We supply limb clinics from a catalogue, and they keep asking for an above-elbow prosthetic arm controlled by the wearer's own muscle signals. Their clients do fine work with the other hand and need this one to hold, steady and carry things all day. Start with the left arm in our medium stump size, about 120 a year. That stump is 86 x 80 mm at the armpit and 71 x 60 mm just above its rounded end, and it stops 68 mm above the elbow axis. No harness over the shoulder, please.

It should carry 2 kg in the hand, hold 25 N m at the elbow once set, and take a 60 N push on an open fingertip. Keep it under 1.8 kg, within 450 mm from elbow axis to fingertip, and within 115 mm across the elbow so it goes into a sleeve. The elbow should move from 10° to 120° of bend, with settings no more than 10° apart between 30° and 110°, and the forearm should turn inward by 35°. One sound hand has to manage all of it. The fingers should close within 2.5 s, and a charge should last 400 grips. Expect sweat, dust and splashes, but no washing-up. One obvious control must cut the power.

Clinics work to the standard rings: 67 mm at the upper arm, and 50 mm at the wrist with a 40 mm bore for a quick-disconnect coupling. The hand must come off there without a tool. We stock a 7.4 V, 3,350 mAh pack, 69 x 37.5 x 19 mm, and 12 V chargers with a 5.5 x 2.1 mm plug. We're a prosthetics workshop with a small machine room. We can't lay up carbon, and hard moulds for plastic parts are out at this volume.

## Design

**What the arm has to bear**

With the forearm level, 2 kg in the palm sits about 307 mm from the elbow: 20 N × 0.307 m = 6 N m. Forearm and hand add nearly 2 N m, so normal use asks 8 N m. The 25 N m case is a fall or a lean on the locked arm. The 60 N push matters most on an open finger, where the lever is longest.

**Staying on without a harness**

Arm and load weigh 3.6 kg, or 35 N. Over the stump's 71 x 60 mm end, about 3,350 mm², suction needs roughly 10 kPa, a tenth of an atmosphere. The alternative is a pin lock under the stump. The turning joint's stud reaches 46 mm above the elbow axis and the stump's cup begins at about 63 mm. The 17 mm between them is needed for leads, so suction wins.

A 2.8 mm silicone liner seals on the skin. A rigid 2.4 mm cup backs it and becomes one with the 3 mm outer wall higher up. The socket is sintered PA12, which makes the double wall in one piece without a mould. The liner has to stretch and seal, so it has to be cast, in a printed mould, as hard ones are out. Two bought electrodes snap into its windows. A plugged 6 mm hole over each lets the clinic set its gain with the arm worn.

**Turning the forearm inward**

An aluminium cup in the 67 mm ring size turns between two acetal washers on a hollow M12 x 1 stud. A disc spring, drawn down to 1.47 mm by its nut, presses with 2,000 N. Two faces at 13 mm mean radius and friction of 0.2 hold 2,000 × 2 × 0.2 × 0.013 = 10 N m. With the upper arm raised level the loaded forearm asks 8 N m, which the spring would only just hold a tenth of a turn looser, at 1,550 N. A dowel in a slot stops the turn at 40° inward and 15° outward, which also saves the leads inside the stud.

**An elbow set by one hand**

A motor that lifts 8 N m through 90° in 2 s must deliver 6 W, and its gears must survive 25 N m. That would use up the roughly 200 g left in the mass limit. A friction clamp at 17 mm radius would need 25 / (2 × 0.2 × 0.017) = 3,700 N. A pin in a toothless wheel does it more simply.

The 3 mm steel wheel has 13 holes at 28 mm radius, 8° apart from 22° to 118°. Its flats stop the elbow at 5° and 135°, and the pin also locks behind them. At 25 N m the hardened 3 mm pin carries 25 / 0.028 = 890 N, or 126 MPa in shear. The wheel's tongue passes the moment into the forearm's nylon at about 16 MPa.

A bolt through the hollow pivot works the pin. The outer button draws it, a ball plunger holds it out, and the inner button releases it. A brake on the wheel holds 500 N × 2 × 0.2 × 0.017 m = 3.4 N m, so the empty forearm stays where it is put while unlocked. It cannot hold a loaded one, so a printed label, let into the forearm under the outer button, says to put the load down first.

**A forearm that opens for its battery**

The forearm is a 3 mm PA12 shell, sintered on end, with bulkhead, switch well and wrist seat built in. It is scooped at the top so the elbow closes fully, and notched at the heel so the straight arm still turns. Milled aluminium straps carry it on bronze bushes. The pack and power board share a drawer on the inner side, held by two screws. The bought coupling sits in a turned 50 mm ring, bonded in.

**A drive for each finger**

Each digit gets its own 12 x 10 mm gearmotor and M4 x 0.7 screw. A worm at the knuckle is shorter, but a wheel that fits there would take the push on one or two teeth. The screw spreads it over 7 to 8 mm of bronze nut, about ten threads. Its 3.6° lead angle locks itself, so a grip costs no current to hold.

A crossed link bends the tip 1.4 times as fast as the open knuckle, so 60 N at the finger's very end pulls the nut with 60 × (78 + 1.4 × 42) / 6.0 = 1,370 N. A thrust ball bearing rated at 1,590 N takes it. Two 1 mm spring-steel links share it, at about 345 MPa beside their slots. The slots let a finger struck from behind fold away, and a spring opens it again.

The 11.3 mm stroke is 16 turns. The motor runs free at 430 × 7.4 / 6 = 530 rpm and a little slower with the finger on it, so a finger closes in about 1.9 s. I estimate 180 N at the nut at 1 A, giving 10 to 14 N at a fingertip.

Finger pins bear in metal: 7075 cheeks and tip cores, with printed nylon bodies between and around them. The chassis is milled from 7075, 3 mm thick with a 6 mm neck and a rib.

**The thumb**

Its drive lies inside the thumb, turned end for end, because the palm is full. It swings by hand over 80° on a friction stud holding 1.9 N m, so a knock moves it aside. The controller allows its motor 1.3 A once the fingers have stopped, for about 25 N at the pad: the 19 N that 1 A gives would not pinch 2 kg.

**Leads and the off switch**

Electrode leads run between the socket's walls, down the hollow stud and past the pivot to the power board, with slack for each joint they pass. A four-pole coaxial plug on the wrist axis lets the hand turn and come off. The red button caps a sealed switch in a drained well and cuts the supply to the hand. Charging does so too.

**Building and servicing**

Finger modules are built on the bench and screwed to the chassis, then come board, covers and a bought sports glove. The elbow is closed as a unit and set into the forearm before the straps and lock buttons go on. Socket, liner, electrodes and valve follow, then the hand, and the gain holes are plugged last. The drawer comes out with its leads plugged in.

**Check against the brief**

- No harness: to be tested. The seal must hold about 10 kPa on the wearer's skin.
- Stump: met, 86 x 80 and 71 x 60 mm inside the liner, whose hollow ends 68 mm above the elbow axis.
- Mass: met, 1.6 kg by estimate against 1.8 kg.
- Reach: met, 402 mm of 450 mm.
- Width at the elbow: met, 99 mm locked and 101 mm with the inner button out, of 115 mm.
- Elbow range and steps: met, 5° to 135° for 10° to 120°, and 8° steps for 10°. Beyond 22° and 118° the next lock is 17° away.
- Inward turn: met, 40° for 35°.
- 25 N m: to be tested. Pin and wheel hold: the pin bends at 890 × 1.8 / 2.65 = 600 MPa, and hardened it yields above 1,000 MPa. At the turntable it needs 25 / 0.018 = 1,390 N against the spring's 2,000 N; some rocking is still likely, from about 10 N m, and the acetal's edge pressure has to be worked out.
- 60 N on a fingertip: to be tested. The thrust bearing holds, at 1,370 N of 1,590 N; the lever pin's bending is still to be worked out. I estimate up to 170 MPa and 2 mm of sag in the chassis.
- 2 kg: to be tested. In a pinch, 25 N from the thumb with friction of 0.5 on both sides holds 25 × 2 × 0.5 = 25 N against 20 N. Hooked in the fingers it should hold, since the screws lock themselves. With the upper arm raised level, the turning joint has 10 N m against 8 N m, if the friction of 0.2 proves right.
- Closing time: 1.9 s worked out for light load, to be tested.
- 400 grips: to be tested. With 1 A allowed for each motor over 1.9 s each way, a grip uses 5 × 7.4 × 1.9 × 2 = 141 J, and the pack holds 89 kJ, of which a tenth is kept back to open the hand. That is 570 before standby; 400 leave 24 kJ, or 22 hours at 0.3 W.
- One sound hand: to be tested. The outer button should need about 18 N.
- Rings, pack, charger, tool-free hand and power control: met, by 67 mm; 50 mm with a 40 mm bore; 69 x 37.5 x 19 mm; 5.5 x 2.1 mm; one full turn; and the red button.
- Sweat, dust and splashes: not met yet. Only a fingerless glove covers the gaps in the hand, and cloth lets water in, so the hand board and Hall sensors need a conformal coating, with the plugs masked. So does the power board, as the drawer's joint has no seal. The coating isn't in the model yet, nor is the waterproof layer that motors, plugs and bearings need under the glove.

Two dangers remain. A closed hand stays closed if power fails, so the controller refuses a new grip once the pack at rest is down to 6.8 V. I estimate that a tenth of the charge, 8.9 kJ, is then left. Opening takes 70 J, but standby at 0.3 W uses up the rest in about 8 hours, so the wearer's instructions must say to open the hand and charge it when it refuses. After a broken lead or a blown fuse the thumb can be swung aside, but fingers curled round a rail stay shut, and the wearer must open the socket's valve to slip out of the arm: the fingers need a release worked by hand. And a load must be put down before the elbow is unlocked, or it drops: the label says so and the instructions must, but only a brake pressed with 8 / (2 × 0.2 × 0.017) = 1,180 N would hold it. Both dangers stay open, and the buyer has yet to be asked about them. No arm should go to a wearer before the charge reserve has been tested on the stocked pack.

design.py (build123d, millimetres) builds the pieces and their assembly, and ends with product, the parts list, where each made piece names the folder of its shop programs. Its other words: bodies: what moves as one, the first standing still; joins: how the copies of a body hold; joints: a tree, each at 0 in the pose drawn; stops: copies that meet at the end of a range; loops: pins that close a linkage; couples: gears, screws, belts and cables; followers: pushed along until they touch; springs: their two ends; cables: drawn only; order: each copy with the way it comes from, and how far; show: about six seconds of the product at work; stands: false if it is held, hung or bolted down; mounted: what a wall, door or bench holds; slings: cloth or cord fast to two bodies; bends: pressed aside as the other moves; carries: the load of its use; yearly: how many are made in a year; spec: the ratings, loads, sizes and flows of such a product; drives: what moves each axis; tools: tool points with their payload. Part 1 of 4:

FILE: design.py
"""Above-elbow myoelectric arm, left: suction socket, locking elbow, quick-disconnect wrist and a hand with five lead-screw digits."""

import math
from bisect import bisect
from functools import cache
from itertools import accumulate

from build123d import *


PRESS, NYLON_PRESS, RUN, LEAD_IN = 0.02, 0.03, 0.04, 0.3  # interference in metal and in nylon; play of a running fit; chamfer at a bore's mouth

# ---------------------------------------------------------------- axes
WRIST_X, ARM_Z, ELBOW_Z = -222, 45, 72
RING_TILT = 18  # the turntable leans back from the socket
ELBOW_POSE, ELBOW_OPEN, ELBOW_SHUT = 86, 5, 135
TURN_IN, TURN_OUT = -40, 15  # inward to the body's midline; outward until the strap nears the skirt's tail
HAND_ROLL = 25
FLEX, EXTEND = ELBOW_SHUT - ELBOW_POSE, ELBOW_OPEN - ELBOW_POSE

# ---------------------------------------------------------------- socket; rows: z, front, back, outer side, inner side, fullness
SHELL_WALL = 3
SOCKET_TOP = ((212, -23, 75, -46, 46, 2.1), (234, -21, 77, -47, 47, 2.1), (262, -20, 79, -47, 47, 2.1), (298, -19, 80, -47, 47, 2.1))
SOCKET_ROWS = ((52, -40, 62, -32, 32, 2), (78, -40, 64, -34, 34, 2), (100, -40, 67, -38, 38, 2.2), (132, -38, 70, -41, 41, 2.1),
               (162, -34, 73, -44, 44, 2.1), (190, -28, 74, -45, 45, 2.1), *SOCKET_TOP)
LINER_ROWS = ((134, -19, 64, -36, 36, 2.1), (186, -21, 69, -40, 40, 2.1), *SOCKET_TOP)
LINER_WALL, LINER_DOME, LINER_PROUD, LINER_LEAN = 2.8, 28, 11, 7
LINER_PLAY, CUP_WALL, CUP_JOIN = 0.1, 2.4, 186  # a rigid cup backs the liner all over; above that height it is one with the outer wall
SKIRT_LINE = ((-45, 100), (-28, 97), (-12, 91), (8, 85), (26, 74), (44, 65), (66, 59))
SKIRT_NOTCH = ((10, 6), (22, 18.5), (50, 18.5))  # y, and height over the elbow's axis: the inner strap and cover swing under it
BRIM_LINE = ((-56, 289), (-44, 273), (-26, 250), (-9, 234), (15, 219), (56, 212))
BRIM_CENTRE, BRIM_TURN, LINER_TURN = 29, -14, -10
VALVE_SPOT, VALVE_FACING = (168, 159), (156, 6)  # a spot: height, and angle from the back toward the viewer; facing: that angle, and the dip
VALVE_RECESS, RECESS_RISE, RECESS_DEEP = 47, 4, 4.5
VALVE_D, VALVE_SINK, VALVE_TUBE, STRETCH = 36, 8, 24, 0.5  # the liner's windows are that much smaller a side than what they seal on
VALVE_KNOB, VALVE_BAR, VALVE_KNURL, KNURL_COUNT = (25, 16), (13, 4, 2), (3.5, 0.6, 0.6), 36  # the plug's ribbed rim, and the bar that turns it
VALVE_FLAT, VALVE_FLANGE, VALVE_SQUEEZE = -11.8, (30, 1.2), 0.4  # the tube's flange clamps a flat of the liner on the cup
BINDER_SPOTS, BINDER_HEAD, BINDER_POST, BINDER_SINK = ((243, 71), (217, 165)), 12, 5, 0.6
INNER_BINDER_SPOTS = ((201, 255), (204, 325))
# Each electrode's flange lies in a groove of a flat pad in the liner, and its back on the floor of a pocket in the cup
ELECTRODE_SPOTS, ELECTRODE, ELECTRODE_FLANGE, ELECTRODE_PLUG = ((174, 222), (174, 0)), (27, 18, 7), (30, 21, 1.2), (5, 4, 3)
ELECTRODE_SINK, FLANGE_Z, LINER_PAD, PAD_FAIRING = 5.8, 1.6, (33, 24, 0.3), 30
# A screwdriver reaches each gain adjuster through a plugged hole while the arm is worn
GAIN_AT, GAIN_D, GAIN_BOSS, GAIN_SINK = 5, 6, 13, 1.6
GAIN_HEAD, GAIN_SHANK = (9, 1.5), (6.4, 3.5)

# ---------------------------------------------------------------- turntable; heights from the elbow axis
FRAME_UNDER, FRAME_TOP = 16.4, 21
FRICTION_T, FRICTION_D = 1, 36
TABLE_D, TABLE_BORE, TABLE_H, TABLE_FLOOR = 67, 54, 13, 3  # upper-arm lamination ring, 67 mm
TABLE_Z = FRAME_TOP + FRICTION_T
TABLE_SCREW_Z, TABLE_SCREW_SINK, TABLE_SCREW_ANGLES = 5.2, 1.2, (-25, 25, -130, 130)
TABLE_TOP = TABLE_Z + TABLE_FLOOR + FRICTION_T
TURN_STOP_R, TURN_STOP, TURN_SLOT = 22, 5, 6
STUD_D, STUD_BORE, STUD_KEY, STUD_HEAD, STUD_THREAD, STUD_LENGTH = 12, 8.1, 10.2, (16, 2, 12), (12, 1), 30  # a head: across, high, over its flats
STUD_SEAT, TABLE_HOLE = STUD_D + 0.03, STUD_D + RUN  # the thread passes through frame and turntable, so their bores take the clearance
STUD_SLEEVE, PRESSURE_T, KEY_PLAY, RELIEF = (8, 7, STUD_LENGTH + STUD_HEAD[1]), 3, 0.3, 1.1  # an electrode's plug passes the other lead in the sleeve with 1.4 to spare
TABLE_DISC = (23, 12.2, 1.25, 1.47)  # disc spring, as fitted: 2000 N on two acetal faces hold 10 N m; the forearm with its rated load asks 8

# ---------------------------------------------------------------- elbow
BALL_R, BALL_FLAT_R, BALL_HALF, BALL_BACK, BALL_WALL, BALL_SLOT = 42, 16, 24, 4, 2, 12.6
BALL_STEP, BALL_NECK = 6, (36, 25.5)  # above that height the ball's back is drawn in, so that the skirt turns over it
PLATE_L, PLATE_W = 58, 36  # frame and lock
EAR_IN, EAR_OUT, EAR_W, EAR_KNEE, EAR_TAIL = 6.1, 10.5, 38, 2, 6.5
COVER_SCREWS = ((-13.5, -2), (13.5, -2))
COVER_SEAT = 4  # under the cover screws' heads
PIVOT_D, JOURNAL_D, PIVOT_BORE, PIVOT_SHOULDER, PIVOT_HALF = 12, 10, 6, 34.9, 42.3
COLLAR_R, COLLAR_L, PIVOT_FLAT, PIVOT_NOTCH, PIVOT_RELIEF = 7, 9, 4.8, 2.5, 6.3  # the bore's outer half guides the lock rod, its inner half clears it
PIVOT_KEEPER, PIVOT_KEEPER_SCREWS = (25, 10, 2), ((-8.5, 10), (8.5, 10))  # lies in the pin's notch: the pin can neither turn nor come out
# The pin locks in 13 holes from 22 to 118 degrees, and behind the wheel's two flats at 5 and 135
LOCK_R, LOCK_PITCH, LOCK_HOLES, LOCK_FIRST, LOCK_HOLE, LOCK_TRAVEL = 28, 8, 13, -32, 3.1, 4.5
WHEEL_R, WHEEL_T, WHEEL_HUB, WHEEL_FLAT, WHEEL_Y = 32.5, 3, 10, 9.5, EAR_IN - FRICTION_T
# The brake clamps the wheel through an arc slot: 500 N on two acetal faces hold 3.4 N m, twice the forearm's own moment, so that it stays where it is
# put and does not lean on the lock pin
BRAKE_R, BRAKE_D, BRAKE_SLOT, BRAKE_ACCESS, BRAKE_WINDOW = 17, 5, 5.4, 10, 13
BRAKE_WASHER, BRAKE_SHOE, BRAKE_DISC = (15, BRAKE_D + 0.3, FRICTION_T), (15, BRAKE_D + 0.3, 1.2), (12, 5.2, 0.6, 0.7)  # disc spring, as fitted
TONGUE_W, TONGUE_ROOT, TONGUE_END = 14, 46, 58
ARM_HUB, ARM_HUB_H, ARM_T, ARM_BELLY, ARM_END, CROSS_Z, CROSS_SLOT = 17, 6, 2.5, 18, 7, 3.5, 2.5
ARM_BORE, GUIDE_HOLE, GUIDE_D, GUIDE_Y = PIVOT_D + 0.03, 3.03, 6, WHEEL_Y + 0.3
# The lock is a greased cross bolt with a click at each end: 18 N on the outer button open it, a ball plunger holds it open, and the inner button frees it.
# The ball has left its groove 0.6 before the pin meets the wheel; from there the spring, 8 to 9 N against 4 to 7 N of drag, drops the pin into the next hole
BUTTON_THREAD, BUTTON_NECK = (3, 0.5), 6
DETENT_Y, OPEN_GROOVE, SHUT_GROOVE, PLUNGER, PLUNGER_BALL, PLUNGER_STROKE = -15.8, (4.7, 1.85), (5.1, 1.3), (4, 9), 2.5, 0.8
SPRING_FITTED, SPRING_FREE, SPRING_D, SPRING_WIRE, SPRING_COILS = 14.5, 30.5, 14.8, 0.9, 4.5
LOCK_PIN_L, LOCK_ROOM = 12, 0.4
STRAP_Y, STRAP_T, STRAP_R, STRAP_TIP_R, STRAP_DROP = 44, 5.5, 15.5, 7.5, 3.5
STRAP_HOLES, STRAP_CBORE, STRAP_EDGE, STRAP_PAD = (20, 31), (6.5, 3.7), 0.8, 7
# The outer button lies flush in its strap, which takes a knock; the inner one stands proud only while the lock is open
CAP_D, CAP_H, CAP_EDGE, CAP_PROUD = 23.6, 2.5, 2, 2
STRAP_BOSS, STRAP_HUB, STRAP_RECESS = (27, 3), (16, 8), (24.6, CAP_H + LOCK_TRAVEL)  # diameter, depth
BUSH_D, BUSH_FLANGE = 12, (15, 1)
CAP_Y = STRAP_Y + STRAP_T - CAP_H
ROD_FROM, ROD_TO = BUTTON_NECK - CAP_Y, CAP_Y + CAP_PROUD - LOCK_TRAVEL - BUTTON_NECK

# ---------------------------------------------------------------- forearm; rows: x, outer side, inner side, bottom, top, fullness, widest line
FOREARM_ROWS = ((WRIST_X, -27, 27, 18, 72, 2, ARM_Z), (-204, -28, 28, 17, 72, 2, ARM_Z), (-182, -29, 29, 13, 72.5, 2, ARM_Z),
                (-156, -32, 32, 8, 74.5, 2.1, ARM_Z), (-128, -36, 36, 3, 79, (2.1, 2.2), ARM_Z), (-98, -39, 39, 0.5, 83, (2.1, 2.2), ARM_Z),
                (-68, -41, 41, 2, 85, (2.3, 2.2), ARM_Z), (-38, -42, 42, 4.5, 86, (3.4, 2.2), ARM_Z), (-10, -42, 42, 3, 90, (5, 2.2), ARM_Z),
                (20, -42, 42, 0.5, 92, (5, 2.2), ARM_Z), (46, -42, 42, 0.5, 92, (5, 2.2), ARM_Z))
SCOOP_LINE = ((-76, 89), (-54, 83), (-34, 76))
HEEL_LINE = ((8.5, 61), (16, 46), (24, 27), (43, -2))
INNER_HEEL = ((-4, 11), (46, 17), (46, 66), (16, 66), (-4, 29))  # the skirt's tail swings through it when the straight arm is turned in
SCOOP_RADII, SCOOP_CENTRE, SCOOP_LEAN, SCOOP_FROM = (53.5, 41.5), 11, 3, 13.4  # so that the elbow shuts fully
PORT_X, PORT_Z, PORT_D, PORT_H = -180, 72.3, 14, 2.6
PORT_NUT, PORT_NUT_Z = (8, 13, 4), PORT_Z - 7.5
BUTTON_X, BUTTON_Z, BUTTON_OVAL, BUTTON_SLOPE, BUTTON_PLAY = -98, 84.5, (27, 15), 6, 0.5
# The red button is the cap of a sealed switch in the floor of its well. Only the switch ends the stroke: the cap then still stands clear
BUTTON_H, BUTTON_SOCKET, BUTTON_SPARE = 5, 3, 1
SWITCH_THREAD, SWITCH_L, SWITCH_FLAT, SWITCH_FLANGE, SWITCH_NUT = (10, 0.75), 13, 4.5, (14, 1.5), (13, 2.5)
SWITCH_STEM, SWITCH_GUIDE, SWITCH_TRAVEL, SWITCH_GASKET, GASKET_FITTED = 5, 7, 2, (14, SWITCH_THREAD[0], 1.5), 1.2
SWITCH_Z = BUTTON_Z - BUTTON_H - SWITCH_TRAVEL - BUTTON_SPARE - SWITCH_FLANGE[1]
WELL_Z, WELL_FLOOR, DRAIN_D, DRAIN_WALL, DRAIN_FALL = SWITCH_Z - GASKET_FITTED, 3, 3, 1.5, 5  # the well drains through the bulkhead
BULKHEAD, BULKHEAD_T, BULKHEAD_HOLE = ((-58, -5), (-58, 65), (-86, 92)), 2.2, (-8, 31, 10)  # the hole: y, z, diameter
KEEL, KEEL_T = ((-59, 0), (-15, 0), (-22, 28), (-59, 20)), 4
PACK_X, PACK_Z, PACK = -111.5, 27, (69, 37.5, 19)  # battery and power board lie in a drawer on the inner side
CRADLE_WALL, CRADLE_PLAY, FOAM, FOAM_GAP, REST_X = 1.6, 0.3, (50, 15, 3), 2, (-135, -88)
CRADLE_ROOM = (PACK[0] + 2 * CRADLE_PLAY, PACK[2] + 2 * CRADLE_PLAY)
CRADLE_AT, CRADLE_HIGH = (PACK_X, PACK_Z + PACK[2] / 2), CRADLE_ROOM[1] + 2 * CRADLE_WALL
NAIL_AT, NAIL_NOTCH, NAIL_SLANT = (-111.5, 55), (12, 2.5, 2.8), 35
HATCH, HATCH_SCREWS, HATCH_EAR, HATCH_SEAT = ((-151, 22), (-72, 22), (-72, 70), (-108, 70), (-151, 56)), ((-157, 40), (-66, 40)), 10, 4.6
POWER_BOARD, POWER_BOARD_X, POWER_BOARD_Z = (46, 52, 1.6), -99, 52.5
POWER_HOLES = [(x, y) for x in (-18, 18) for y in (-22.5, 22.5)]
POWER_PLUGS, ELECTRODE_PLUGS, SWITCH_PLUG = {"battery": -12.8, "wrist": 1.9, "charge": 14.6}, (-4, -12), 9  # along the front edge, and the rear
BOARD_CORNER, POWER_HOLE, HAND_HOLE = 2, 2.4, 2.2
WARNING, WARNING_AT, WARNING_Y = (34, 12, 0.3), (-19, 48.5), -41.5  # a label under the outer lock button, sunk so that a sleeve can't lift its edge

# ---------------------------------------------------------------- wrist; along the hand from the forearm's end
WRIST_D, WRIST_BORE, WRIST_DEEP, WRIST_L = 50, 40, 19, 23  # wrist lamination ring, 50 mm
HUB_D, HUB_GAP, HUB_FACE, HUB_PILOT, HUB_L = 55, 0.2, 4.5, 18, 8
# Standard quick-disconnect coupling for a 40 mm bore: it turns on a ball race, a ratchet holds it, and a full turn lets the hand off
ROTOR_STEPS, ROTOR_TAP = ((34, 8), (28, 16)), 7  # diameter, depth
KEEPER_AT, KEEPER_ANGLES, KEEPER_SINK, COAX_D, COAX_TAIL = -12.2, (45, 135), (4.5, 9), 12, 14
HUB_SCREWS = [(13.5 * math.cos(math.radians(a)), 13.5 * math.sin(math.radians(a))) for a in (195, 270, 345)]

# ---------------------------------------------------------------- hand: X toward the fingers, Y toward the little finger, Z out of its back
PALM_ROWS = ((4.8, -27, 26, -26, 26, 2, 0), (16, -33, 31, -24, 25, 2.4, 0), (30, -39, 36, -19, 24, 3, 0), (45, -41, 40, -14, 23, (3.6, 4.5), 0),
             (60, -42, 42, -13, 22, (3.8, 5), 0), (76, -43, 46, -13, 21, (4, 5), 0), (94, -45, 46, -13, 19, (4.5, 5), 0), (118, -43, 45, -12, 15, 5, 0))
CLOTH, COVER_WALL, COVER_SEAM = 0.8, 1.5, 2
COVER_BOSSES, THUMB_WEB = ((21, 10), (86, 3)), (54, -25)
TAB_OUTLINE, TAB_T = ((7, -24), (22, -34), (36, -33), (37, -12), (33, 7), (26, 18), (7, 19)), 1.6
GLOVE_SLIT, GLOVE_SEAM, SEAM_H = ((43, -16.5), 12, 4), ((78, 40), 28, 1.4), 0.5  # middle, length, width
KNUCKLE_Z = 5
KNUCKLES = {"index": (94, -27, 0), "middle": (102, -7, 3), "ring": (96, 15, 6), "little": (85.5, 32, 9)}  # X, Y, fan angle
FINGER_RANGE, PHALANX_L, TIP_LENGTHS = 90, 36, (42, 38, 33)
FINGER_W, TONGUE_T, FORK_GAP, KNUCKLE_R, MIDDLE_R = 16, 8, 11, 7, 6.5
CHEEK_T, TIE_AT, TIP_FROM, TANG_END, TANG_H = (FINGER_W - FORK_GAP) / 2, (16, -4.2), 7.6, 18, 5  # every pin of a finger bears in metal; tie and tang
TIP_BEND, TIP_DROP, PAD_L, PEG = 20, 2, 13, (3.4, 2.8, 8)
PAD_BASE = (-6.2, 6.2, -6, 6, 2.4)
SLEEVE_ROWS = ((-14, -9.3, 9.3, -18, 9, 8), (0, -9.3, 9.3, -15, 9, 8), (10, -9.5, 9.5, -11, 9, 7), (21, -9.6, 9.6, -8.6, 8.6, 6))
SLEEVE_VENT = (12.5, 12)  # under each knuckle
INDEX_SLEEVE_ROWS = ((-14, -13, 9.5, -17, 9, 8), (0, -14, 9.5, -15, 9, 8), (11, -15, 9.8, -11, 9, 7), (23, -17, 10, -8.6, 8.6, 6))

# ---------------------------------------------------------------- digit module: X along the finger from its knuckle
LEVER_R, LEVER_OPEN, DRIVE_LINK_L, DRIVE_LINK_T, EYE_R = 8, 45, 19, 1, 2.3
THUMB_DRIVE_LINK_L = 17.9  # the open thumb's nut stands at its buffer, with the tip still clear of the shell
# A finger's drive links only pull. Struck from behind it folds away along their slots, and a spring on its curl link opens it again
TRUNNION, TRUNNION_EYE_R, FOLD_SLOT = 3, 3.1, (12, 3.2)
CURL_FIXED, CURL_MOVING, CURL_W, CURL_T, CURL_SLOT, CURL_EARS = (4, 4), (3, -4.2), 3, 2, 2.5, (2, 6.4)
RETURN_FROM, RETURN_SPRING = 8, (6.4, 0.6, 9, 17, 25)  # outside, wire, coils, fitted and free length: 5 N open, 10 N shut
CARRIER_W, CARRIER_TOP, CARRIER_BOTTOM, CARRIER_END, BAY_W, BAY_END = 14.4, 2.5, -13.2, -50, 10.8, -43.5
POST_FRONT, POST_BACK, WALL_FRONT, SCREW_Z, BAY_CORNER = -6.9, -8.7, -11.5, -7, 1.7
CARRIER_SCREWS, MOTOR_SCREW, CARRIER_TAP, CURL_SLOT_END = (-18, -39), -46.5, 6.3, -1.75
MOTOR_FACE, MOTOR_SECTION, MOTOR_L, MOTOR_PLUG, SHAFT_D = -41, (12, 10), 28, -66.5, 3  # N20 gearmotor
SHAFT_L, MOTOR_BUSH = 6, (4, 0.7)
BACKSTOP, BACKSTOP_SLOT = (14.2, 10, 1.5), 2  # takes a push on the back of a digit off the gearbox
MOTOR_SEAT = tuple(size + 0.05 for size in MOTOR_SECTION)
# The grip pulls the screw's collar onto a thrust ball bearing F6-12M, and that onto a web across the carrier. 60 N on an open fingertip give 1080 N; it bears 1590 N at rest
THRUST_D, THRUST_BORE, THRUST_T, THRUST_RACE, THRUST_ROOM, WEB_T, WEB_HOLE = 12, 6, 4.5, 1.3, 0.2, 2, 4.5
BUFFER = (8, 3.2, 0.4, 0.6)  # the open stop: the nut runs onto the rim of a disc spring, which lies against the post, and can't jam there; it takes none of the grip
LEAD_D, LEAD_PITCH, LEAD_HUB, LEAD_HUB_L, LEAD_JOURNAL, LEAD_SOCKET, LEAD_SET = 4, 0.7, 7, 2.7, 3, 4.9, 1.6
LEAD_COLLAR, LEAD_FLOAT, COLLAR_WAY = (9.8, 1.2), 0.2, 6  # the collar comes in through the motor's seat, along a groove in the bay's roof
LEAD_FROM = MOTOR_FACE + BACKSTOP[2] + LEAD_FLOAT
THRUST_FROM = LEAD_FROM + LEAD_HUB_L + LEAD_COLLAR[1]
THRUST_SEAT = THRUST_FROM + THRUST_T
WINDOW_FROM, WINDOW_ROOF = THRUST_FROM - LEAD_COLLAR[1] - LEAD_FLOAT - THRUST_ROOM, SCREW_Z + THRUST_D / 2 + THRUST_ROOM
WAY_FROM, WAY_ROOF = BAY_END + COLLAR_WAY / 2 + 0.2, SCREW_Z + LEAD_COLLAR[0] / 2 + 0.3
NUT_D, NUT_W, NUT_OVERALL = 8, 8.2, 10.6
BAY_ROOF = SCREW_Z + NUT_D / 2 + 0.1
PIN, JOINT_PIN = 2, 3

# ---------------------------------------------------------------- chassis and hand board
CHASSIS_Z, CHASSIS_T, FOOT_T, FOOT_R, ROOT_X, ROOT_Z = KNUCKLE_Z + CARRIER_TOP, 3, 6, 21.5, 17, 1.5
CHASSIS_OUTLINE = ((HUB_FACE, -18.5), (30, -18.5), (42, -33), (83, -33), (83, -17), (91, -13), (91, 5), (85, 9), (85, 20), (74, 24), (73, 36), (44, 31), (30, 18.5), (HUB_FACE, 18.5))
# The neck is twice as thick as the plate round its holes, and a rib runs on from it between the middle and ring fingers' drives
NECK_Z, NECK_OUTLINE, NECK_BLEND = CHASSIS_Z - 3, ((ROOT_X, -18.5), (28, -18.5), (48, -17), (41, 14), (28, 18.5), (ROOT_X, 18.5)), 3.2
RIB, RIB_AT, RIB_FAN = (50, 4), (57, 0.8), (KNUCKLES["middle"][2] + KNUCKLES["ring"][2]) / 2
LEAD_HOLE, WRIST_LEAD_AT, LEAD_SLEEVE = 8.1, (24, -2), (8, 7)  # a motor's plug, 6.6 over its corners, passes the sleeves
CARRIER_SINK, FOOT_SINK, COVER_HOLE = (2.7, 5.6), (3.4, 6.7), 2.4  # hole, countersink
HAND_BOARD, HAND_BOARD_AT, STANDOFF = (36, 62, 1.2), (64.5, -2), (5, 1.5)
HAND_HOLES = ((3.5, -24.5), (3.5, 24.5), (14.5, 0))
HAND_PLUGS = {"thumb": -26, "index": -17, "middle": -8, "wrist": 4, "ring": 16, "little": 25}
HAND_BOARD_Z = CHASSIS_Z + CHASSIS_T + STANDOFF[1]

# ---------------------------------------------------------------- thumb
SWING_AT, SWING_POSE, SWING_RANGE, SWING_LOBE = (-15, -23), 12, 80, 8
SWING_D, SWING_STOP_R, SWING_SLOT = 7, 8, 2.5
SWING_KEY, SWING_HEAD, SWING_THREAD, SWING_LENGTH, SWING_PRESSURE_T = 5.2, (10, 1.5, 7), (5, 0.8), 30.5, 2
SWING_POCKET, SWING_POCKET_TURN = (10.4, 7.2, 1.6), SWING_POSE + SWING_RANGE / 2 + 90
SWING_DISC, SWING_DISCS = (10, 5.2, 0.5, 0.56), 3  # disc springs, nested and as fitted: 975 N hold 1.9 N m, 26 N across the pad
THUMB_WASHER, SHIM_D, SHIM_T, SHIM_NECK = (12, SWING_D + 0.3, FRICTION_T), 6.4, 1.4, 4.5
BASE_FROM, BASE_TO, BASE_TAIL, BASE_FORK, BASE_R = HUB_FACE + FOOT_T + FRICTION_T, 25, -10.5, 8.5, 5.5
THUMB_PIVOT, THUMB_POSE, THUMB_RANGE = (17, 20), 36, (-35, 25)
THUMB_JOINT, THUMB_TIP_POSE, THUMB_TIP_L, THUMB_EYE = (76.5, -6), 32, 21, (-3.5, 7)
THUMB_BOSS, THUMB_LINK_Y, THUMB_LINK_W, THUMB_LINK_T = 8.1, 8.3, 3.6, 1.5
THUMB_ROWS = ((12, -9.6, 12, -15.6, 9, 5), (42, -9.6, 12, -15.6, 9, 5), (70.6, -8.6, 11.8, -14.6, 8.6, 4.5))
THUMB_SLEEVE_ROWS = ((-36, -12, 12, -30, -3, 3), (-12, -13, 13, -35, 8, 3.5), (4, -13, 13, -35, 12, 4), (20, -12, 13, -26, 11, 4.5),
                     (38, -11, 13, -18, 10, 5), (54, -10.5, 13, -16.6, 10, 5), (67, -10, 13, -16, 10.6, 4.5))

MIN = (Align.CENTER, Align.CENTER, Align.MIN)
MAX = (Align.CENTER, Align.CENTER, Align.MAX)


def sin(degrees):
    return math.sin(math.radians(degrees))


def cos(degrees):
    return math.cos(math.radians(degrees))


def swung(point, degrees):
    """A point (x, z) turned about +Y."""
    x, z = point
    return x * cos(degrees) + z * sin(degrees), z * cos(degrees) - x * sin(degrees)


def at_xz(point, y=0):
    return Pos(point[0], y, point[1])


def nut_x(lever, link_length):
    """Where the nut stands when the lever pin is at that point."""
    return lever[0] - math.sqrt(link_length ** 2 - (lever[1] - SCREW_Z) ** 2)


LEVER, THUMB_LEVER = swung((LEVER_R, 0), LEVER_OPEN), (0, -LEVER_R)
CURL_END = (PHALANX_L + CURL_MOVING[0], CURL_MOVING[1])
CURL_L, CURL_DIP = math.dist(CURL_FIXED, CURL_END), math.degrees(math.atan2(CURL_FIXED[1] - CURL_END[1], CURL_END[0] - CURL_FIXED[0]))
THUMB_EYE_AT = tuple(a + b for a, b in zip(THUMB_JOINT, swung(THUMB_EYE, THUMB_TIP_POSE)))
THUMB_LINK_L = math.dist(THUMB_LEVER, THUMB_EYE_AT)
BASE_LEVER = tuple(a + b for a, b in zip(THUMB_PIVOT, swung(THUMB_LEVER, -THUMB_POSE)))
LOCK_POINTS = [swung((0, -LOCK_R), LOCK_FIRST + k * LOCK_PITCH) for k in range(LOCK_HOLES)]

# Frames of the links
TO_Y, TO_MINUS_Y, TO_X = Rot(-90, 0, 0), Rot(90, 0, 0), Plane.YZ.location
UPRIGHT = Plane((0, 0, 0), x_dir=(0, 0, 1), z_dir=(0, 1, 0)).location
ELBOW = Pos(0, 0, ELBOW_Z) * Rot(0, RING_TILT, 0)
WRIST = Plane((WRIST_X, 0, ARM_Z), x_dir=(0, 0, 1), z_dir=(-1, 0, 0)).location
HAND = Plane((WRIST_X, 0, ARM_Z), x_dir=(-1, 0, 0), z_dir=(0, -cos(HAND_ROLL), sin(HAND_ROLL))).location
IN_HAND = {name: Pos(x, y, KNUCKLE_Z) * Rot(0, 0, fan) for name, (x, y, fan) in KNUCKLES.items()}
SWING_IN_HAND = Pos(0, *SWING_AT) * Rot(90 + SWING_POSE, 0, 0)
THUMB_IN_HAND = SWING_IN_HAND * at_xz(THUMB_PIVOT) * Rot(0, -THUMB_POSE, 0)
STRAPS = [Plane((0, side * STRAP_Y, ELBOW_Z), x_dir=(-cos(STRAP_DROP), 0, -sin(STRAP_DROP)), z_dir=(0, side, 0)).location for side in (-1, 1)]
RETURN_SEAT = at_xz(CURL_FIXED) * Rot(0, CURL_DIP, 0) * Pos(RETURN_FROM, 0, 0)
KEEPERS = [WRIST * Pos(0, 0, KEEPER_AT) * Rot(0, 0, a) * TO_X for a in KEEPER_ANGLES]
WARNING_SEAT = at_xz(WARNING_AT, WARNING_Y) * TO_MINUS_Y


def spot(frame, x=0, y=0, z=0):
    return (frame * Pos(x, y, z)).position


def way(frame, x=0, y=0, z=0):
    return spot(frame, x, y, z) - frame.position


CARRIER_HOLES = [tuple(spot(f, x))[:2] for f in IN_HAND.values() for x in CARRIER_SCREWS]
LEAD_HOLES = [WRIST_LEAD_AT, *(tuple(spot(IN_HAND[n], MOTOR_PLUG))[:2] for n in ("middle", "ring"))]
STANDOFFS = [(HAND_BOARD_AT[0] + x, HAND_BOARD_AT[1] + y) for x, y in HAND_HOLES]


# ================================================================ sculpted bodies
def section(x, y0, y1, z0, z1, n, mid):
    """The outline across X at x: y0 to y1 wide at height mid, z0 to z1 high. n: 2 an ellipse, 6 nearly square; (above, below) if they differ."""
    y, half, edges = (y0 + y1) / 2, (y1 - y0) / 2, []
    for high, power in zip((z1 - mid, z0 - mid), n if isinstance(n, tuple) else (n, n)):
        turns = [k * math.pi / 400 for k in range(401)]
        rise = [abs(math.sin(t)) ** (2 / power) if 0 < k < 400 else 0 for k, t in enumerate(turns)]
        fine = [Vector(x, y + half * math.copysign(abs(math.cos(t)) ** (2 / power), math.cos(t)), mid + high * r) for t, r in zip(turns, rise)]
        run = [0, *accumulate((b - a).length for a, b in zip(fine, fine[1:]))]
        spots = [(bisect(run, s := run[-1] * k / 12) - 1, s) for k in range(1, 12)]
        points = [fine[0], *(fine[i] + (fine[i + 1] - fine[i]) * ((s - run[i]) / (run[i + 1] - run[i])) for i, s in spots), fine[-1]]
        ways = [Vector(0, 0, up * high).normalized() * (run[-1] / 12) for up in (1, -1)]
        edges.append(Edge.make_spline(points, ways, parameters=list(range(13)), scale=False))
    return Wire(edges)


def domed(row, depth):
    """Rows that close an end with a dome."""
    x, y0, y1, z0, z1, n, mid = row
    y = (y0 + y1) / 2
    return [(x + depth * (1 - math.sqrt(1 - f * f)), y + (y0 - y) * f, y + (y1 - y) * f, mid + (z0 - mid) * f, mid + (z1 - mid) * f, n, mid)
            for f in (0.12, 0.2, 0.3, 0.4, 0.5, 0.6, 0.7, 0.8, 0.87, 0.93, 0.97, 0.99, 1)]


def even(rows, count):
    """Rows at even steps, on curves that pass through the given ones and never overshoot them."""
    flat = [(*r[:5], *(r[5] if isinstance(r[5], tuple) else (r[5], r[5])), r[6]) for r in rows]
    steps = [math.hypot(b[0] - a[0], max(abs(v - u) for u, v in zip(a[1:5], b[1:5]))) for a, b in zip(flat, flat[1:])]
    rates = [[(v - u) / h for u, v in zip(a, b)] for a, b, h in zip(flat, flat[1:], steps)]
    slopes = [rates[0], *([2 * p * q / (p + q) if p * q > 0 else 0 for p, q in zip(a, b)] for a, b in zip(rates, rates[1:])), rates[-1]]
    out = []
    for i in range(count):
        s, k = i * sum(steps) / (count - 1), 0
        while k < len(steps) - 1 and s > steps[k]:
            s, k = s - steps[k], k + 1
        t, h = s / steps[k], steps[k]
        r = [(1 + 2 * t) * (1 - t) ** 2 * a + t * (1 - t) ** 2 * h * p + t * t * (3 - 2 * t) * b + t * t * (t - 1) * h * q
             for a, b, p, q in zip(flat[k], flat[k + 1], slopes[k], slopes[k + 1])]
        out.append((*r[:5], (r[5], r[6]), r[7]))
    return out


@cache
def body(rows, wall=0.0, start=0, end=0, past=1.0):
    """A smooth solid along X through rows (x, y0, y1, z0, z1, n, mid); start, end: the depth of a dome there.
    With wall: what lies that far inside; it runs past an open end."""
    count = len(rows) + 3 + 10 * bool(start or end)
    rows = [(*r[:6], r[6] if len(r) > 6 else (r[3] + r[4]) / 2) for r in rows]
    near = [(rows[max(k - 1, 0)], rows[min(k + 1, len(rows) - 1)]) for k in range(len(rows))]
    rows = [(r[0], *(r[i] + wall * math.hypot(1, (b[i] - a[i]) / (b[0] - a[0])) * (1 if i % 2 else -1) for i in range(1, 5)), *r[5:])
            for r, (a, b) in zip(rows, near)]
    for inward, depth in ((1, start), (-1, end)):
        first, *rest = rows[::inward]
        first = (first[0] + inward * (wall if depth else -past * bool(wall)), *first[1:])
        rows = ((domed(first, inward * (depth - wall)) if depth else [first]) + rest)[::inward]
    return Solid.make_loft([section(*r) for r in even(rows, count)])


def surface(solid, origin, direction):
    """Where a ray from inside leaves a body, and the normal there."""
    return max(solid.find_intersection_points(Axis(origin, direction)), key=lambda hit: (hit[0] - Vector(origin)).dot(Vector(direction)))


def turned(points):
    """Half a section about Z, from points (radius, z)."""
    with BuildSketch(Plane.XZ) as half:
        with BuildLine():
            Polyline(*points, close=True)
        make_face()
    return half.sketch


def hull(*circles):
    """The taut outline round circles (x, y, radius), given anticlockwise; radius 0 is a corner."""
    touch = []
    for (ax, ay, ar), (bx, by, br) in zip(circles, (*circles[1:], circles[0])):
        out = math.atan2(by - ay, bx - ax) - math.acos((ar - br) / math.hypot(bx - ax, by - ay))
        touch.append([(x + r * math.cos(out), y + r * math.sin(out)) for x, y, r in ((ax, ay, ar), (bx, by, br))])
    with BuildSketch() as outline:
        with BuildLine():
            for (a, b), (c, _), (_, _, radius) in zip(touch, (*touch[1:], touch[0]), (*circles[1:], circles[0])):
                side = Line(a, b)
                if radius:
                    TangentArc(b, c, tangent=side % 1)
        make_face()
    return outline.sketch


def bore(diameter, depth=None):
    """A fitting hole with a lead-in at its mouth."""
    CounterSinkHole(diameter / 2, diameter / 2 + LEAD_IN, depth, 90)


def pin_hole(point, diameter, width):
    """A fitting hole at (x, z), right through a piece that lies about y = 0, with a lead-in at both mouths."""
    r, half = diameter / 2, width / 2
    with BuildPart() as hole:
        revolve(turned([(0, -half), (r + LEAD_IN, -half), (r, LEAD_IN - half), (r, half - LEAD_IN), (r + LEAD_IN, half), (0, half)]), Axis.Z)
    return hole.part.moved(at_xz(point) * TO_Y)


def arc_slot(radius, width, first, last, pin):
    """A curved slot whose ends stop a pin at those two angles."""
    slack = math.degrees((width - pin) / 2 / radius)
    with BuildSketch() as slot:
        with BuildLine() as line:
            CenterArc((0, 0), radius, first + slack, last - first - 2 * slack)
        SlotArc(line.edges()[0], width)
    return slot.sketch


# ================================================================ socket
def socket_body(wall=0.0):
    return body(SOCKET_ROWS, wall).moved(UPRIGHT)


def stump_body(wall):
    return body(LINER_ROWS, SHELL_WALL + LINER_PLAY + wall, start=LINER_DOME, past=wall).moved(UPRIGHT)


def liner_body(wall=0.0):
    """What lies that far inside the liner's outside, with the flat for the valve."""
    with BuildPart() as solid:
        add(stump_body(wall))
        with Locations(valve_seat() * Pos(0, 0, VALVE_FLAT - wall)):
            Cone(VALVE_FLANGE[0] / 2 + 1, 50, 10, align=MIN, mode=Mode.SUBTRACT)
    return solid.part


@cache
def seat(height, angle, on_liner=False, facing=None):
    """A frame on the socket's or the liner's outside, with Z pointing out."""
    point, normal = surface(stump_body(0) if on_liner else socket_body(), (22, 0, height), (cos(angle), -sin(angle), 0))
    if facing:
        turn, dip = facing
        normal = Vector(cos(turn) * cos(dip), -sin(turn) * cos(dip), -sin(dip))
    return Plane(point, x_dir=Vector(0, 0, 1) - normal * normal.Z, z_dir=normal).location


def valve_seat():
    return seat(*VALVE_SPOT, facing=VALVE_FACING) * Pos(0, 0, -VALVE_SINK)


def binder_seats():
    inner = [seat(*s, on_liner=True) * Pos(0, 0, LINER_PLAY + SHELL_WALL) for s in INNER_BINDER_SPOTS]
    return [s * Pos(0, 0, -BINDER_SINK) for s in (*(seat(*s) for s in BINDER_SPOTS), *inner)]


def electrode_seats():
    return [seat(*s, on_liner=True) * Pos(0, 0, -ELECTRODE_SINK) for s in ELECTRODE_SPOTS]


@cache
def gain_seats():
    rays = [s * Pos(GAIN_AT, 0, 0) for s in electrode_seats()]
    return [r * Pos(0, 0, round((surface(socket_body(), r.position, way(r, z=1))[0] - r.position).length - GAIN_SINK, 1)) for r in rays]


@cache
def table_screw_seats():
    rays = [ELBOW * Pos(0, 0, TABLE_Z + TABLE_SCREW_Z) * Rot(0, 0, a) * TO_X for a in TABLE_SCREW_ANGLES]
    return [r * Pos(0, 0, round((surface(socket_body(), r.position, way(r, z=1))[0] - r.position).length - TABLE_SCREW_SINK, 1)) for r in rays]


def above_brim(lift=0, turn=BRIM_TURN):
    """All that is trimmed off the top: the wall stands high over the shoulder and low in the armpit."""
    with BuildPart() as waste:
        with BuildSketch(Plane(Pos(BRIM_CENTRE, 0, lift) * Rot(0, 0, turn) * TO_X)):
            with BuildLine():
                Spline(*BRIM_LINE)
                Polyline(BRIM_LINE[-1], (90, BRIM_LINE[-1][1]), (90, 330), (-90, 330), (-90, BRIM_LINE[0][1]), BRIM_LINE[0])
            make_face()
        extrude(amount=90, both=True)
    return waste.part


def valve_recess():
    """It follows the wall all round the valve, which stands on a flat seat."""
    with BuildPart() as recess:
        with Locations(valve_seat() * Pos(RECESS_RISE, 0, 0)):
            Cylinder(VALVE_RECESS / 2, 30)
        add(socket_body(RECESS_DEEP), mode=Mode.SUBTRACT)
        with Locations(valve_seat()):
            Cylinder(VALVE_D / 2 - 1, 15, align=MAX, mode=Mode.SUBTRACT)
            with Locations((RECESS_RISE, 0)):
                Cylinder(VALVE_RECESS / 2, 15, align=MIN)
    return recess.part


def make_outer_socket():
    with BuildPart() as hollow_end:  # the room between the cup and the outer wall
        add(socket_body(SHELL_WALL))
        split(bisect_by=Plane.XY.offset(CUP_JOIN), keep=Keep.BOTTOM)
        add(stump_body(-LINER_PLAY - CUP_WALL), mode=Mode.SUBTRACT)
        with Locations(ELBOW * Pos(0, 0, TABLE_Z)):  # the collar and deck that take the turntable
            Cylinder(TABLE_D / 2 + SHELL_WALL, TABLE_H + 1, align=MIN, mode=Mode.SUBTRACT)
            with Locations((0, 0, TABLE_H)):
                Cylinder(70, SHELL_WALL, align=MIN, mode=Mode.SUBTRACT)
        with Locations(*[s * Pos(0, 0, 5) for s in table_screw_seats()]):
            Cylinder(5.2, 32, align=MAX, mode=Mode.SUBTRACT)
        with Locations(valve_seat() * Pos(RECESS_RISE, 0, 0)):
            Cylinder(VALVE_RECESS / 2 + SHELL_WALL, 40, mode=Mode.SUBTRACT)
        with BuildSketch(*[Plane(s) for s in electrode_seats()]):
            RectangleRounded(ELECTRODE[0] + 2 * CUP_WALL, ELECTRODE[1] + 2 * CUP_WALL, 4 + CUP_WALL)
        extrude(amount=ELECTRODE[2] + CUP_WALL, mode=Mode.SUBTRACT)
        with Locations(*gain_seats()):
            Cylinder(GAIN_BOSS / 2, 16, mode=Mode.SUBTRACT)
    with BuildPart() as socket:
        add(socket_body())
        add(hollow_end.part, mode=Mode.SUBTRACT)
        add(liner_body(-LINER_PLAY), mode=Mode.SUBTRACT)
        add(above_brim(), mode=Mode.SUBTRACT)
        with BuildSketch(Plane.XZ):
            with BuildLine():
                Spline(*SKIRT_LINE)
                Polyline(SKIRT_LINE[-1], (SKIRT_LINE[-1][0], 40), (SKIRT_LINE[0][0], 40), SKIRT_LINE[0])
            make_face()
        extrude(amount=60, both=True, mode=Mode.SUBTRACT)
        with BuildSketch(Plane(ELBOW * TO_X)):
            Polygon(*SKIRT_NOTCH, (SKIRT_NOTCH[-1][0], -10), (SKIRT_NOTCH[0][0], -10), align=None)
        extrude(amount=80, both=True, mode=Mode.SUBTRACT)
        with Locations(ELBOW * Pos(0, 0, TABLE_Z + TABLE_H)):
            Cylinder(TABLE_D / 2 + 0.1, TABLE_H + 12, align=MAX, mode=Mode.SUBTRACT)
            Cylinder(TABLE_BORE / 2, 10, mode=Mode.SUBTRACT)
        with Locations(*table_screw_seats()):
            CounterSinkHole(2.25, 4.5, 30, 90)
        with Locations(valve_seat()):
            Cylinder(VALVE_TUBE / 2 + 0.2, 2 * (1 - VALVE_FLAT), mode=Mode.SUBTRACT)
        add(valve_recess(), mode=Mode.SUBTRACT)
        with Locations(*binder_seats()):
            Cylinder(BINDER_HEAD / 2 + 0.3, 8, align=MIN, mode=Mode.SUBTRACT)
            Cylinder(BINDER_POST / 2 + 0.15, 10, mode=Mode.SUBTRACT)
        with BuildSketch(*[Plane(s) for s in electrode_seats()]):
            RectangleRounded(ELECTRODE[0] + 0.6, ELECTRODE[1] + 0.6, 4.3)
        extrude(amount=ELECTRODE[2], mode=Mode.SUBTRACT)
        with BuildSketch(*[Plane(s * Pos(-3.5, 0, 0)) for s in electrode_seats()]):  # for the gain adjuster, the plug and its lead
            SlotOverall(ELECTRODE[0] - 1, 7)
        extrude(amount=ELECTRODE[2] + ELECTRODE_PLUG[2] + 0.5, mode=Mode.SUBTRACT)
        with Locations(*gain_seats()):
            Cylinder(GAIN_D / 2, 16, mode=Mode.SUBTRACT)
            Cylinder(GAIN_HEAD[0] / 2 + 0.3, 8, align=MIN, mode=Mode.SUBTRACT)
    return socket.part


def liner_pads():
    with BuildPart() as pads:
        for frame in electrode_seats():
            for z, fairing in ((LINER_PAD[2], 0), (ELECTRODE_SINK + 1, PAD_FAIRING)):
                with BuildSketch(Plane(frame * Pos(0, 0, z))):
                    RectangleRounded(LINER_PAD[0] + fairing, LINER_PAD[1] + fairing / 3, 7)
            loft()
    return pads.part


def liner_hollow():
    with BuildPart() as room:
        add(liner_body(LINER_WALL))
        add(liner_pads(), mode=Mode.SUBTRACT)
    return room.part


def liner_openings():
    with BuildPart() as openings:
        with Locations(valve_seat()):
            Cylinder(VALVE_TUBE / 2 - STRETCH, 26, align=MAX)
        with Locations(*binder_seats()):
            Cylinder(BINDER_POST / 2, 16)
        with BuildSketch(*[Plane(s * Pos(0, 0, -3)) for s in electrode_seats()]):
            RectangleRounded(ELECTRODE[0] - 2 * STRETCH, ELECTRODE[1] - 2 * STRETCH, 4 - STRETCH)
        extrude(amount=12)
        with BuildSketch(*[Plane(s * Pos(0, 0, FLANGE_Z)) for s in electrode_seats()]):
            RectangleRounded(*ELECTRODE_FLANGE[:2], 5.5)
        extrude(amount=ELECTRODE_FLANGE[2])
    return openings.part


def make_liner():
    with BuildPart() as liner:
        add(liner_body())
        add(liner_hollow(), mode=Mode.SUBTRACT)
        add(above_brim(LINER_PROUD, LINER_TURN), mode=Mode.SUBTRACT)
        add(liner_openings(), mode=Mode.SUBTRACT)
    return liner.part


TABLE_WASHER = (FRICTION_D, STUD_D + 0.3, FRICTION_T)
TABLE_OUTSIDE = [(TABLE_D / 2 - 0.5, 0), (TABLE_D / 2, 0.5), (TABLE_D / 2, TABLE_H - 1), (TABLE_D / 2 - 1, TABLE_H)]
TABLE_INSIDE = [(TABLE_BORE / 2 + 0.5, TABLE_H), (TABLE_BORE / 2, TABLE_H - 0.5), (TABLE_BORE / 2, TABLE_FLOOR), (TABLE_HOLE / 2, TABLE_FLOOR),
                (TABLE_HOLE / 2, LEAD_IN), (TABLE_HOLE / 2 + LEAD_IN, 0)]


def turn_slot():
    return arc_slot(TURN_STOP_R, TURN_SLOT, TURN_IN, TURN_OUT, TURN_STOP)


def make_turntable():
    with BuildPart() as table:
        revolve(turned(TABLE_OUTSIDE + TABLE_INSIDE), Axis.Z)
        extrude(turn_slot(), TABLE_FLOOR, dir=(0, 0, 1), mode=Mode.SUBTRACT)
        with Locations(*[Pos(0, 0, TABLE_SCREW_Z) * Rot(0, 0, a) * TO_X * Pos(0, 0, TABLE_D / 2) for a in TABLE_SCREW_ANGLES]):
            Cylinder(2, 16, mode=Mode.SUBTRACT)
    return table.part


def hollow(outline, diameter):
    """A turned piece with a bore through it, which has a lead-in at each end."""
    low, high, r = outline[0][1], outline[-1][1], diameter / 2
    with BuildPart() as part:
        revolve(turned([*outline, (r + LEAD_IN, high), (r, high - LEAD_IN), (r, low + LEAD_IN), (r + LEAD_IN, low)]), Axis.Z)
    return part.part


def stud_outline(head, journal, journal_l, thread, length):
    """A headed stud: the journal starts at z = 0, and a relief parts it from the thread."""
    (across, high, _), (d, pitch), r = head, thread, max(journal - RUN, thread[0]) / 2
    root = d / 2 - 0.75 * pitch
    end = [(r, journal_l - 0.2), (r - 0.2, journal_l)] if journal > d else [(r, journal_l)]
    return [(across / 2, -high), (across / 2, 0), (r, 0), *end, (root, journal_l), (root, journal_l + RELIEF),
            (d / 2, journal_l + RELIEF), (d / 2, length - 0.75 * pitch), (root, length)]


# Each stud has flats on its head, which hold it, and on the end of its journal, which hold its pressure washer: turning can't work the nut loose
STUD_KEY_FROM, SWING_HEAD_X = TABLE_TOP - FRAME_UNDER - 0.5, HUB_FACE + SWING_POCKET[2]
SWING_KEY_FROM = BASE_TO + FRICTION_T - SWING_HEAD_X - 0.5
TABLE_STUD = stud_outline(STUD_HEAD, STUD_D, STUD_KEY_FROM + PRESSURE_T, STUD_THREAD, STUD_LENGTH)
SWING_STUD = stud_outline(SWING_HEAD, SWING_D, SWING_KEY_FROM + SWING_PRESSURE_T - 0.3, SWING_THREAD, SWING_LENGTH)


def stud_flats(head, key, key_from, length):
    with BuildPart() as waste:
        for flats, z, align in ((head[2], 0, MAX), (key, key_from, MIN)):
            with Locations(*[(0, side * (flats / 2 + 2), z) for side in (-1, 1)]):
                Box(head[0], 4, length, align=align)
    return waste.part


def make_turntable_stud():
    with BuildPart() as stud:
        add(hollow(TABLE_STUD, STUD_BORE))
        add(stud_flats(STUD_HEAD, STUD_KEY, STUD_KEY_FROM, STUD_LENGTH), mode=Mode.SUBTRACT)
    return stud.part


def keyed_hole(d, flats):
    with BuildSketch() as hole:
        Circle((d + KEY_PLAY) / 2)
        Rectangle(2 * d, flats + KEY_PLAY, mode=Mode.INTERSECT)
    return hole.sketch


def keyed_washer(outside, d, flats, thick):
    with BuildPart() as washer:
        with BuildSketch():
            Circle(outside / 2)
            add(keyed_hole(d, flats), mode=Mode.SUBTRACT)
        extrude(amount=thick)
    return washer.part


PRESSURE_WASHER, THUMB_PRESSURE_WASHER = (FRICTION_D, STUD_D, STUD_KEY, PRESSURE_T), (THUMB_WASHER[0], SWING_D, SWING_KEY, SWING_PRESSURE_T)


def make_pressure_washer():
    return keyed_washer(*PRESSURE_WASHER)


def ring(outside, bore, height):
    with BuildPart() as part:
        with BuildSketch():
            Circle(outside / 2)
            Circle(bore / 2, mode=Mode.SUBTRACT)
        extrude(amount=height)
    return part.part


def coil(outside, wire, coils, fitted, free):
    return ring(outside, outside - 2 * wire, fitted)


def make_turntable_washer():
    return ring(*TABLE_WASHER)


# ================================================================ elbow
def ear_outline():
    return hull((0, -LOCK_R, EAR_TAIL), (EAR_W / 2, EAR_KNEE, 0), (EAR_W / 2, FRAME_UNDER, 0), (-EAR_W / 2, FRAME_UNDER, 0), (-EAR_W / 2, EAR_KNEE, 0))

def frame_plate():
    with BuildSketch() as plate:
        SlotOverall(PLATE_L, PLATE_W)
    return plate.sketch


def make_elbow_frame():
    with BuildPart() as frame:
        extrude(Plane.XZ * ear_outline(), EAR_OUT, both=True)
        Box(2 * EAR_W, 2 * EAR_IN, 4 * LOCK_R, mode=Mode.SUBTRACT)
        with Locations(TO_MINUS_Y * Pos(0, 0, EAR_OUT)):
            bore(PIVOT_D)
        with Locations(*[at_xz(p) * TO_Y for p in COVER_SCREWS]):
            Hole(1.5)
        with Locations(Pos(0, 0, -LOCK_R) * TO_Y):
            Hole(GUIDE_D / 2)
        with Locations(Pos(0, 0, -BRAKE_R) * TO_MINUS_Y):
            Hole(BRAKE_D / 2 + 0.05)
            Cylinder(BRAKE_ACCESS / 2, EAR_OUT, align=MIN, mode=Mode.SUBTRACT)
        with Locations(*[at_xz(p, -EAR_OUT) * TO_MINUS_Y for p in PIVOT_KEEPER_SCREWS]):
            Hole(1.5, EAR_OUT)
        extrude(Plane.XY.offset(FRAME_UNDER) * frame_plate(), FRAME_TOP - FRAME_UNDER)
        with Locations((0, 0, FRAME_TOP)):
            Hole(STUD_SEAT / 2, FRAME_TOP - FRAME_UNDER)
            with Locations((TURN_STOP_R, 0)):
                Hole((TURN_STOP - PRESS) / 2, FRAME_TOP - FRAME_UNDER)
    return frame.part


GUIDE_R, GUIDE_L = (GUIDE_D + 0.03) / 2, EAR_OUT - GUIDE_Y
GUIDE_OUTLINE = [(GUIDE_R - 0.2, 0), (GUIDE_R, 0.4), (GUIDE_R, GUIDE_L)]


def make_guide_bush():
    with BuildPart() as bush:
        revolve(turned([*GUIDE_OUTLINE, (GUIDE_HOLE / 2, GUIDE_L), (GUIDE_HOLE / 2, 0)]), Axis.Z)
    return bush.part


def ball(wall=0):
    with BuildPart() as solid:
        with BuildSketch(Plane((BALL_BACK, 0, 0))):
            with BuildLine():
                rim, half = BALL_FLAT_R - wall / 4, BALL_HALF - wall
                ThreePointArc((rim, -half), (BALL_R - wall, 0), (rim, half))
                Polyline((rim, half), (0, half), (0, -half), (rim, -half))
            make_face()
        revolve(axis=Axis((BALL_BACK, 0, 0), (0, 1, 0)))
        with BuildSketch(Plane.XY.offset(BALL_STEP - wall)):
            Rectangle(2 * BALL_R, 2 * BALL_R, align=(Align.MIN, Align.CENTER))
            Ellipse(BALL_NECK[0] - wall, BALL_NECK[1] - wall, mode=Mode.SUBTRACT)
        extrude(amount=BALL_R, mode=Mode.SUBTRACT)
    return solid.part


SPRING_Y = EAR_OUT + ARM_HUB_H


def make_inner_elbow_cover():
    with BuildPart() as cover:
        add(ball())
        add(ball(BALL_WALL), mode=Mode.SUBTRACT)
        split(bisect_by=Plane.XY.offset(FRAME_TOP), keep=Keep.BOTTOM)
        split(bisect_by=Plane.XZ.offset(-0.1), keep=Keep.BOTTOM)
        with BuildSketch(Plane.XZ):  # the slot for the wheel's tongue and the leads
            Polygon((-50, 14), (-50, -50), (50, -50), (50, 3), (0, 3), align=None)
        extrude(amount=BALL_SLOT / 2, both=True, mode=Mode.SUBTRACT)
        with Locations(TO_Y * Pos(0, 0, BALL_HALF - 1)):
            Cylinder(9.5, PIVOT_SHOULDER - BALL_HALF + 0.7, align=MIN)
            Cylinder(PIVOT_D / 2 + 0.15, PIVOT_SHOULDER, mode=Mode.SUBTRACT)
        with Locations(TO_Y * Pos(0, 0, SPRING_Y)):
            Cylinder(SPRING_D / 2 + 0.4, SPRING_FITTED, align=MIN, mode=Mode.SUBTRACT)
        with Locations(Pos(0, LOCK_TRAVEL + LOCK_ROOM, -LOCK_R) * TO_Y):  # room for the open lock's arm and pin
            Cylinder(ARM_END / 2 + LOCK_ROOM, EAR_OUT + ARM_T, align=MIN, mode=Mode.SUBTRACT)
            Cylinder(JOINT_PIN / 2 + LOCK_ROOM, WHEEL_Y - WHEEL_T + LOCK_PIN_L, align=MIN, mode=Mode.SUBTRACT)
        with Locations(*[at_xz(p, EAR_OUT) * TO_Y for p in COVER_SCREWS]):
            Cylinder(4.2, BALL_HALF - EAR_OUT - 1, align=MIN)
            Cylinder(1.7, 20, mode=Mode.SUBTRACT)
            with Locations((0, 0, COVER_SEAT)):
                Cylinder(3, 20, align=MIN, mode=Mode.SUBTRACT)
    return cover.part


def make_outer_elbow_cover():
    with BuildPart() as cover:
        add(mirror(make_inner_elbow_cover(), Plane.XZ, mode=Mode.PRIVATE))
    return cover.part


JOURNAL_R, SHANK_R = (JOURNAL_D - RUN) / 2, (PIVOT_D - RUN) / 2
PIVOT_OUTLINE = [(JOURNAL_R - 0.4, -PIVOT_HALF), (JOURNAL_R, 0.4 - PIVOT_HALF), (JOURNAL_R, -PIVOT_SHOULDER), (SHANK_R, -PIVOT_SHOULDER),
                 (SHANK_R, -EAR_OUT - COLLAR_L), (COLLAR_R, -EAR_OUT - COLLAR_L), (COLLAR_R, -EAR_OUT), (SHANK_R, -EAR_OUT),
                 (SHANK_R, PIVOT_SHOULDER - 0.4), (SHANK_R - 0.4, PIVOT_SHOULDER), (JOURNAL_R, PIVOT_SHOULDER), (JOURNAL_R, PIVOT_HALF - 0.4), (JOURNAL_R - 0.4, PIVOT_HALF)]
CROSS_Y = EAR_OUT + CROSS_Z


def make_pivot_pin():
    with BuildPart() as pin:
        add(hollow(PIVOT_OUTLINE, PIVOT_BORE))
        Cylinder(PIVOT_RELIEF / 2, PIVOT_HALF, align=MIN, mode=Mode.SUBTRACT)
        with Locations((0, -PIVOT_FLAT, -EAR_OUT)):
            Box(2 * COLLAR_R, COLLAR_R, PIVOT_NOTCH, align=(Align.CENTER, Align.MAX, Align.MAX), mode=Mode.SUBTRACT)
        with Locations(Pos(0, 0, DETENT_Y) * TO_Y):
            Cylinder(PLUNGER[0] / 2, COLLAR_R, align=MIN, mode=Mode.SUBTRACT)
        with BuildSketch(Plane.YZ):
            with Locations((0, CROSS_Y + LOCK_TRAVEL / 2)):
                SlotCenterToCenter(LOCK_TRAVEL, CROSS_SLOT, rotation=90)
        extrude(amount=PIVOT_D, both=True, mode=Mode.SUBTRACT)
    return pin.part


KEEPER_HOLE = 3.4


def pivot_keeper_outline():
    with BuildSketch() as plate:
        with Locations((0, PIVOT_FLAT + PIVOT_KEEPER[1] / 2)):
            RectangleRounded(*PIVOT_KEEPER[:2], 2)
    return plate.sketch


def make_pivot_keeper():
    with BuildPart() as keeper:
        extrude(pivot_keeper_outline(), PIVOT_KEEPER[2], dir=(0, 0, 1))
        with Locations(*PIVOT_KEEPER_SCREWS):
            Hole(KEEPER_HOLE / 2)
    return keeper.part


def wheel_outline():
    """A sector whose two flats meet the frame's plate at the ends of the elbow's range."""
    reach = math.sqrt(WHEEL_R ** 2 - FRAME_UNDER ** 2)
    shut, straight = ([swung((side * x, FRAME_UNDER), -turn) for x in (WHEEL_FLAT, reach)] for side, turn in ((-1, FLEX), (1, EXTEND)))
    with BuildSketch() as wheel:
        with BuildLine():
            ThreePointArc(shut[1], (0, -WHEEL_R), straight[1])
            Polyline(straight[1], straight[0], (0, 0), shut[0], shut[1])
        make_face()
        Circle(WHEEL_HUB)
        half = TONGUE_W / 2
        Polygon((-half, 0), (-half, 2 - TONGUE_END), (2 - half, -TONGUE_END), (half - 2, -TONGUE_END), (half, 2 - TONGUE_END), (half, 0), align=None)
    return wheel.sketch


def brake_slot():
    return arc_slot(BRAKE_R, BRAKE_SLOT, EXTEND - 90, FLEX - 90, BRAKE_SLOT)


def make_lock_wheel():
    with BuildPart() as wheel:
        extrude(wheel_outline(), WHEEL_T, dir=(0, 0, 1))
        extrude(brake_slot(), WHEEL_T, dir=(0, 0, 1), mode=Mode.SUBTRACT)
        Hole(PIVOT_D / 2)
        with Locations(*LOCK_POINTS):
            Hole(LOCK_HOLE / 2)
    return wheel.part


SPACER_D, SPACER_BORE, SPACER_L = 15, PIVOT_D + 0.2, EAR_IN + WHEEL_Y - WHEEL_T - 0.3


def make_wheel_spacer():
    return ring(SPACER_D, SPACER_BORE, SPACER_L)


def make_brake_washer():
    return ring(*BRAKE_WASHER)


def arm_outline():
    return hull((0, 0, ARM_HUB / 2), (0, BRAKE_R, ARM_BELLY / 2), (0, LOCK_R, ARM_END / 2), (0, BRAKE_R, ARM_BELLY / 2))


def make_lock_arm():
    with BuildPart() as arm:
        extrude(arm_outline(), ARM_T, dir=(0, 0, 1))
        Cylinder(ARM_HUB / 2, ARM_HUB_H, align=MIN)
        with Locations(Rot(180, 0, 0)):
            bore(ARM_BORE)
        with Locations((0, BRAKE_R)):
            Hole(BRAKE_WINDOW / 2)
        with Locations(Pos(0, LOCK_R, 0) * Rot(180, 0, 0)):
            bore(JOINT_PIN - PRESS)
        with Locations(Pos(ARM_HUB / 2, 0, CROSS_Z) * TO_X):
            bore(PIN - PRESS)
    return arm.part


ROD_R = PIVOT_BORE / 2 - 0.05
ROD_OUTLINE = [(ROD_R - 0.3, ROD_FROM), (ROD_R, ROD_FROM + 0.3), (ROD_R, ROD_TO - 0.3), (ROD_R - 0.3, ROD_TO)]
ROD_TAP, ROD_GROOVES = 9, ((DETENT_Y - LOCK_TRAVEL, OPEN_GROOVE), (DETENT_Y, SHUT_GROOVE))
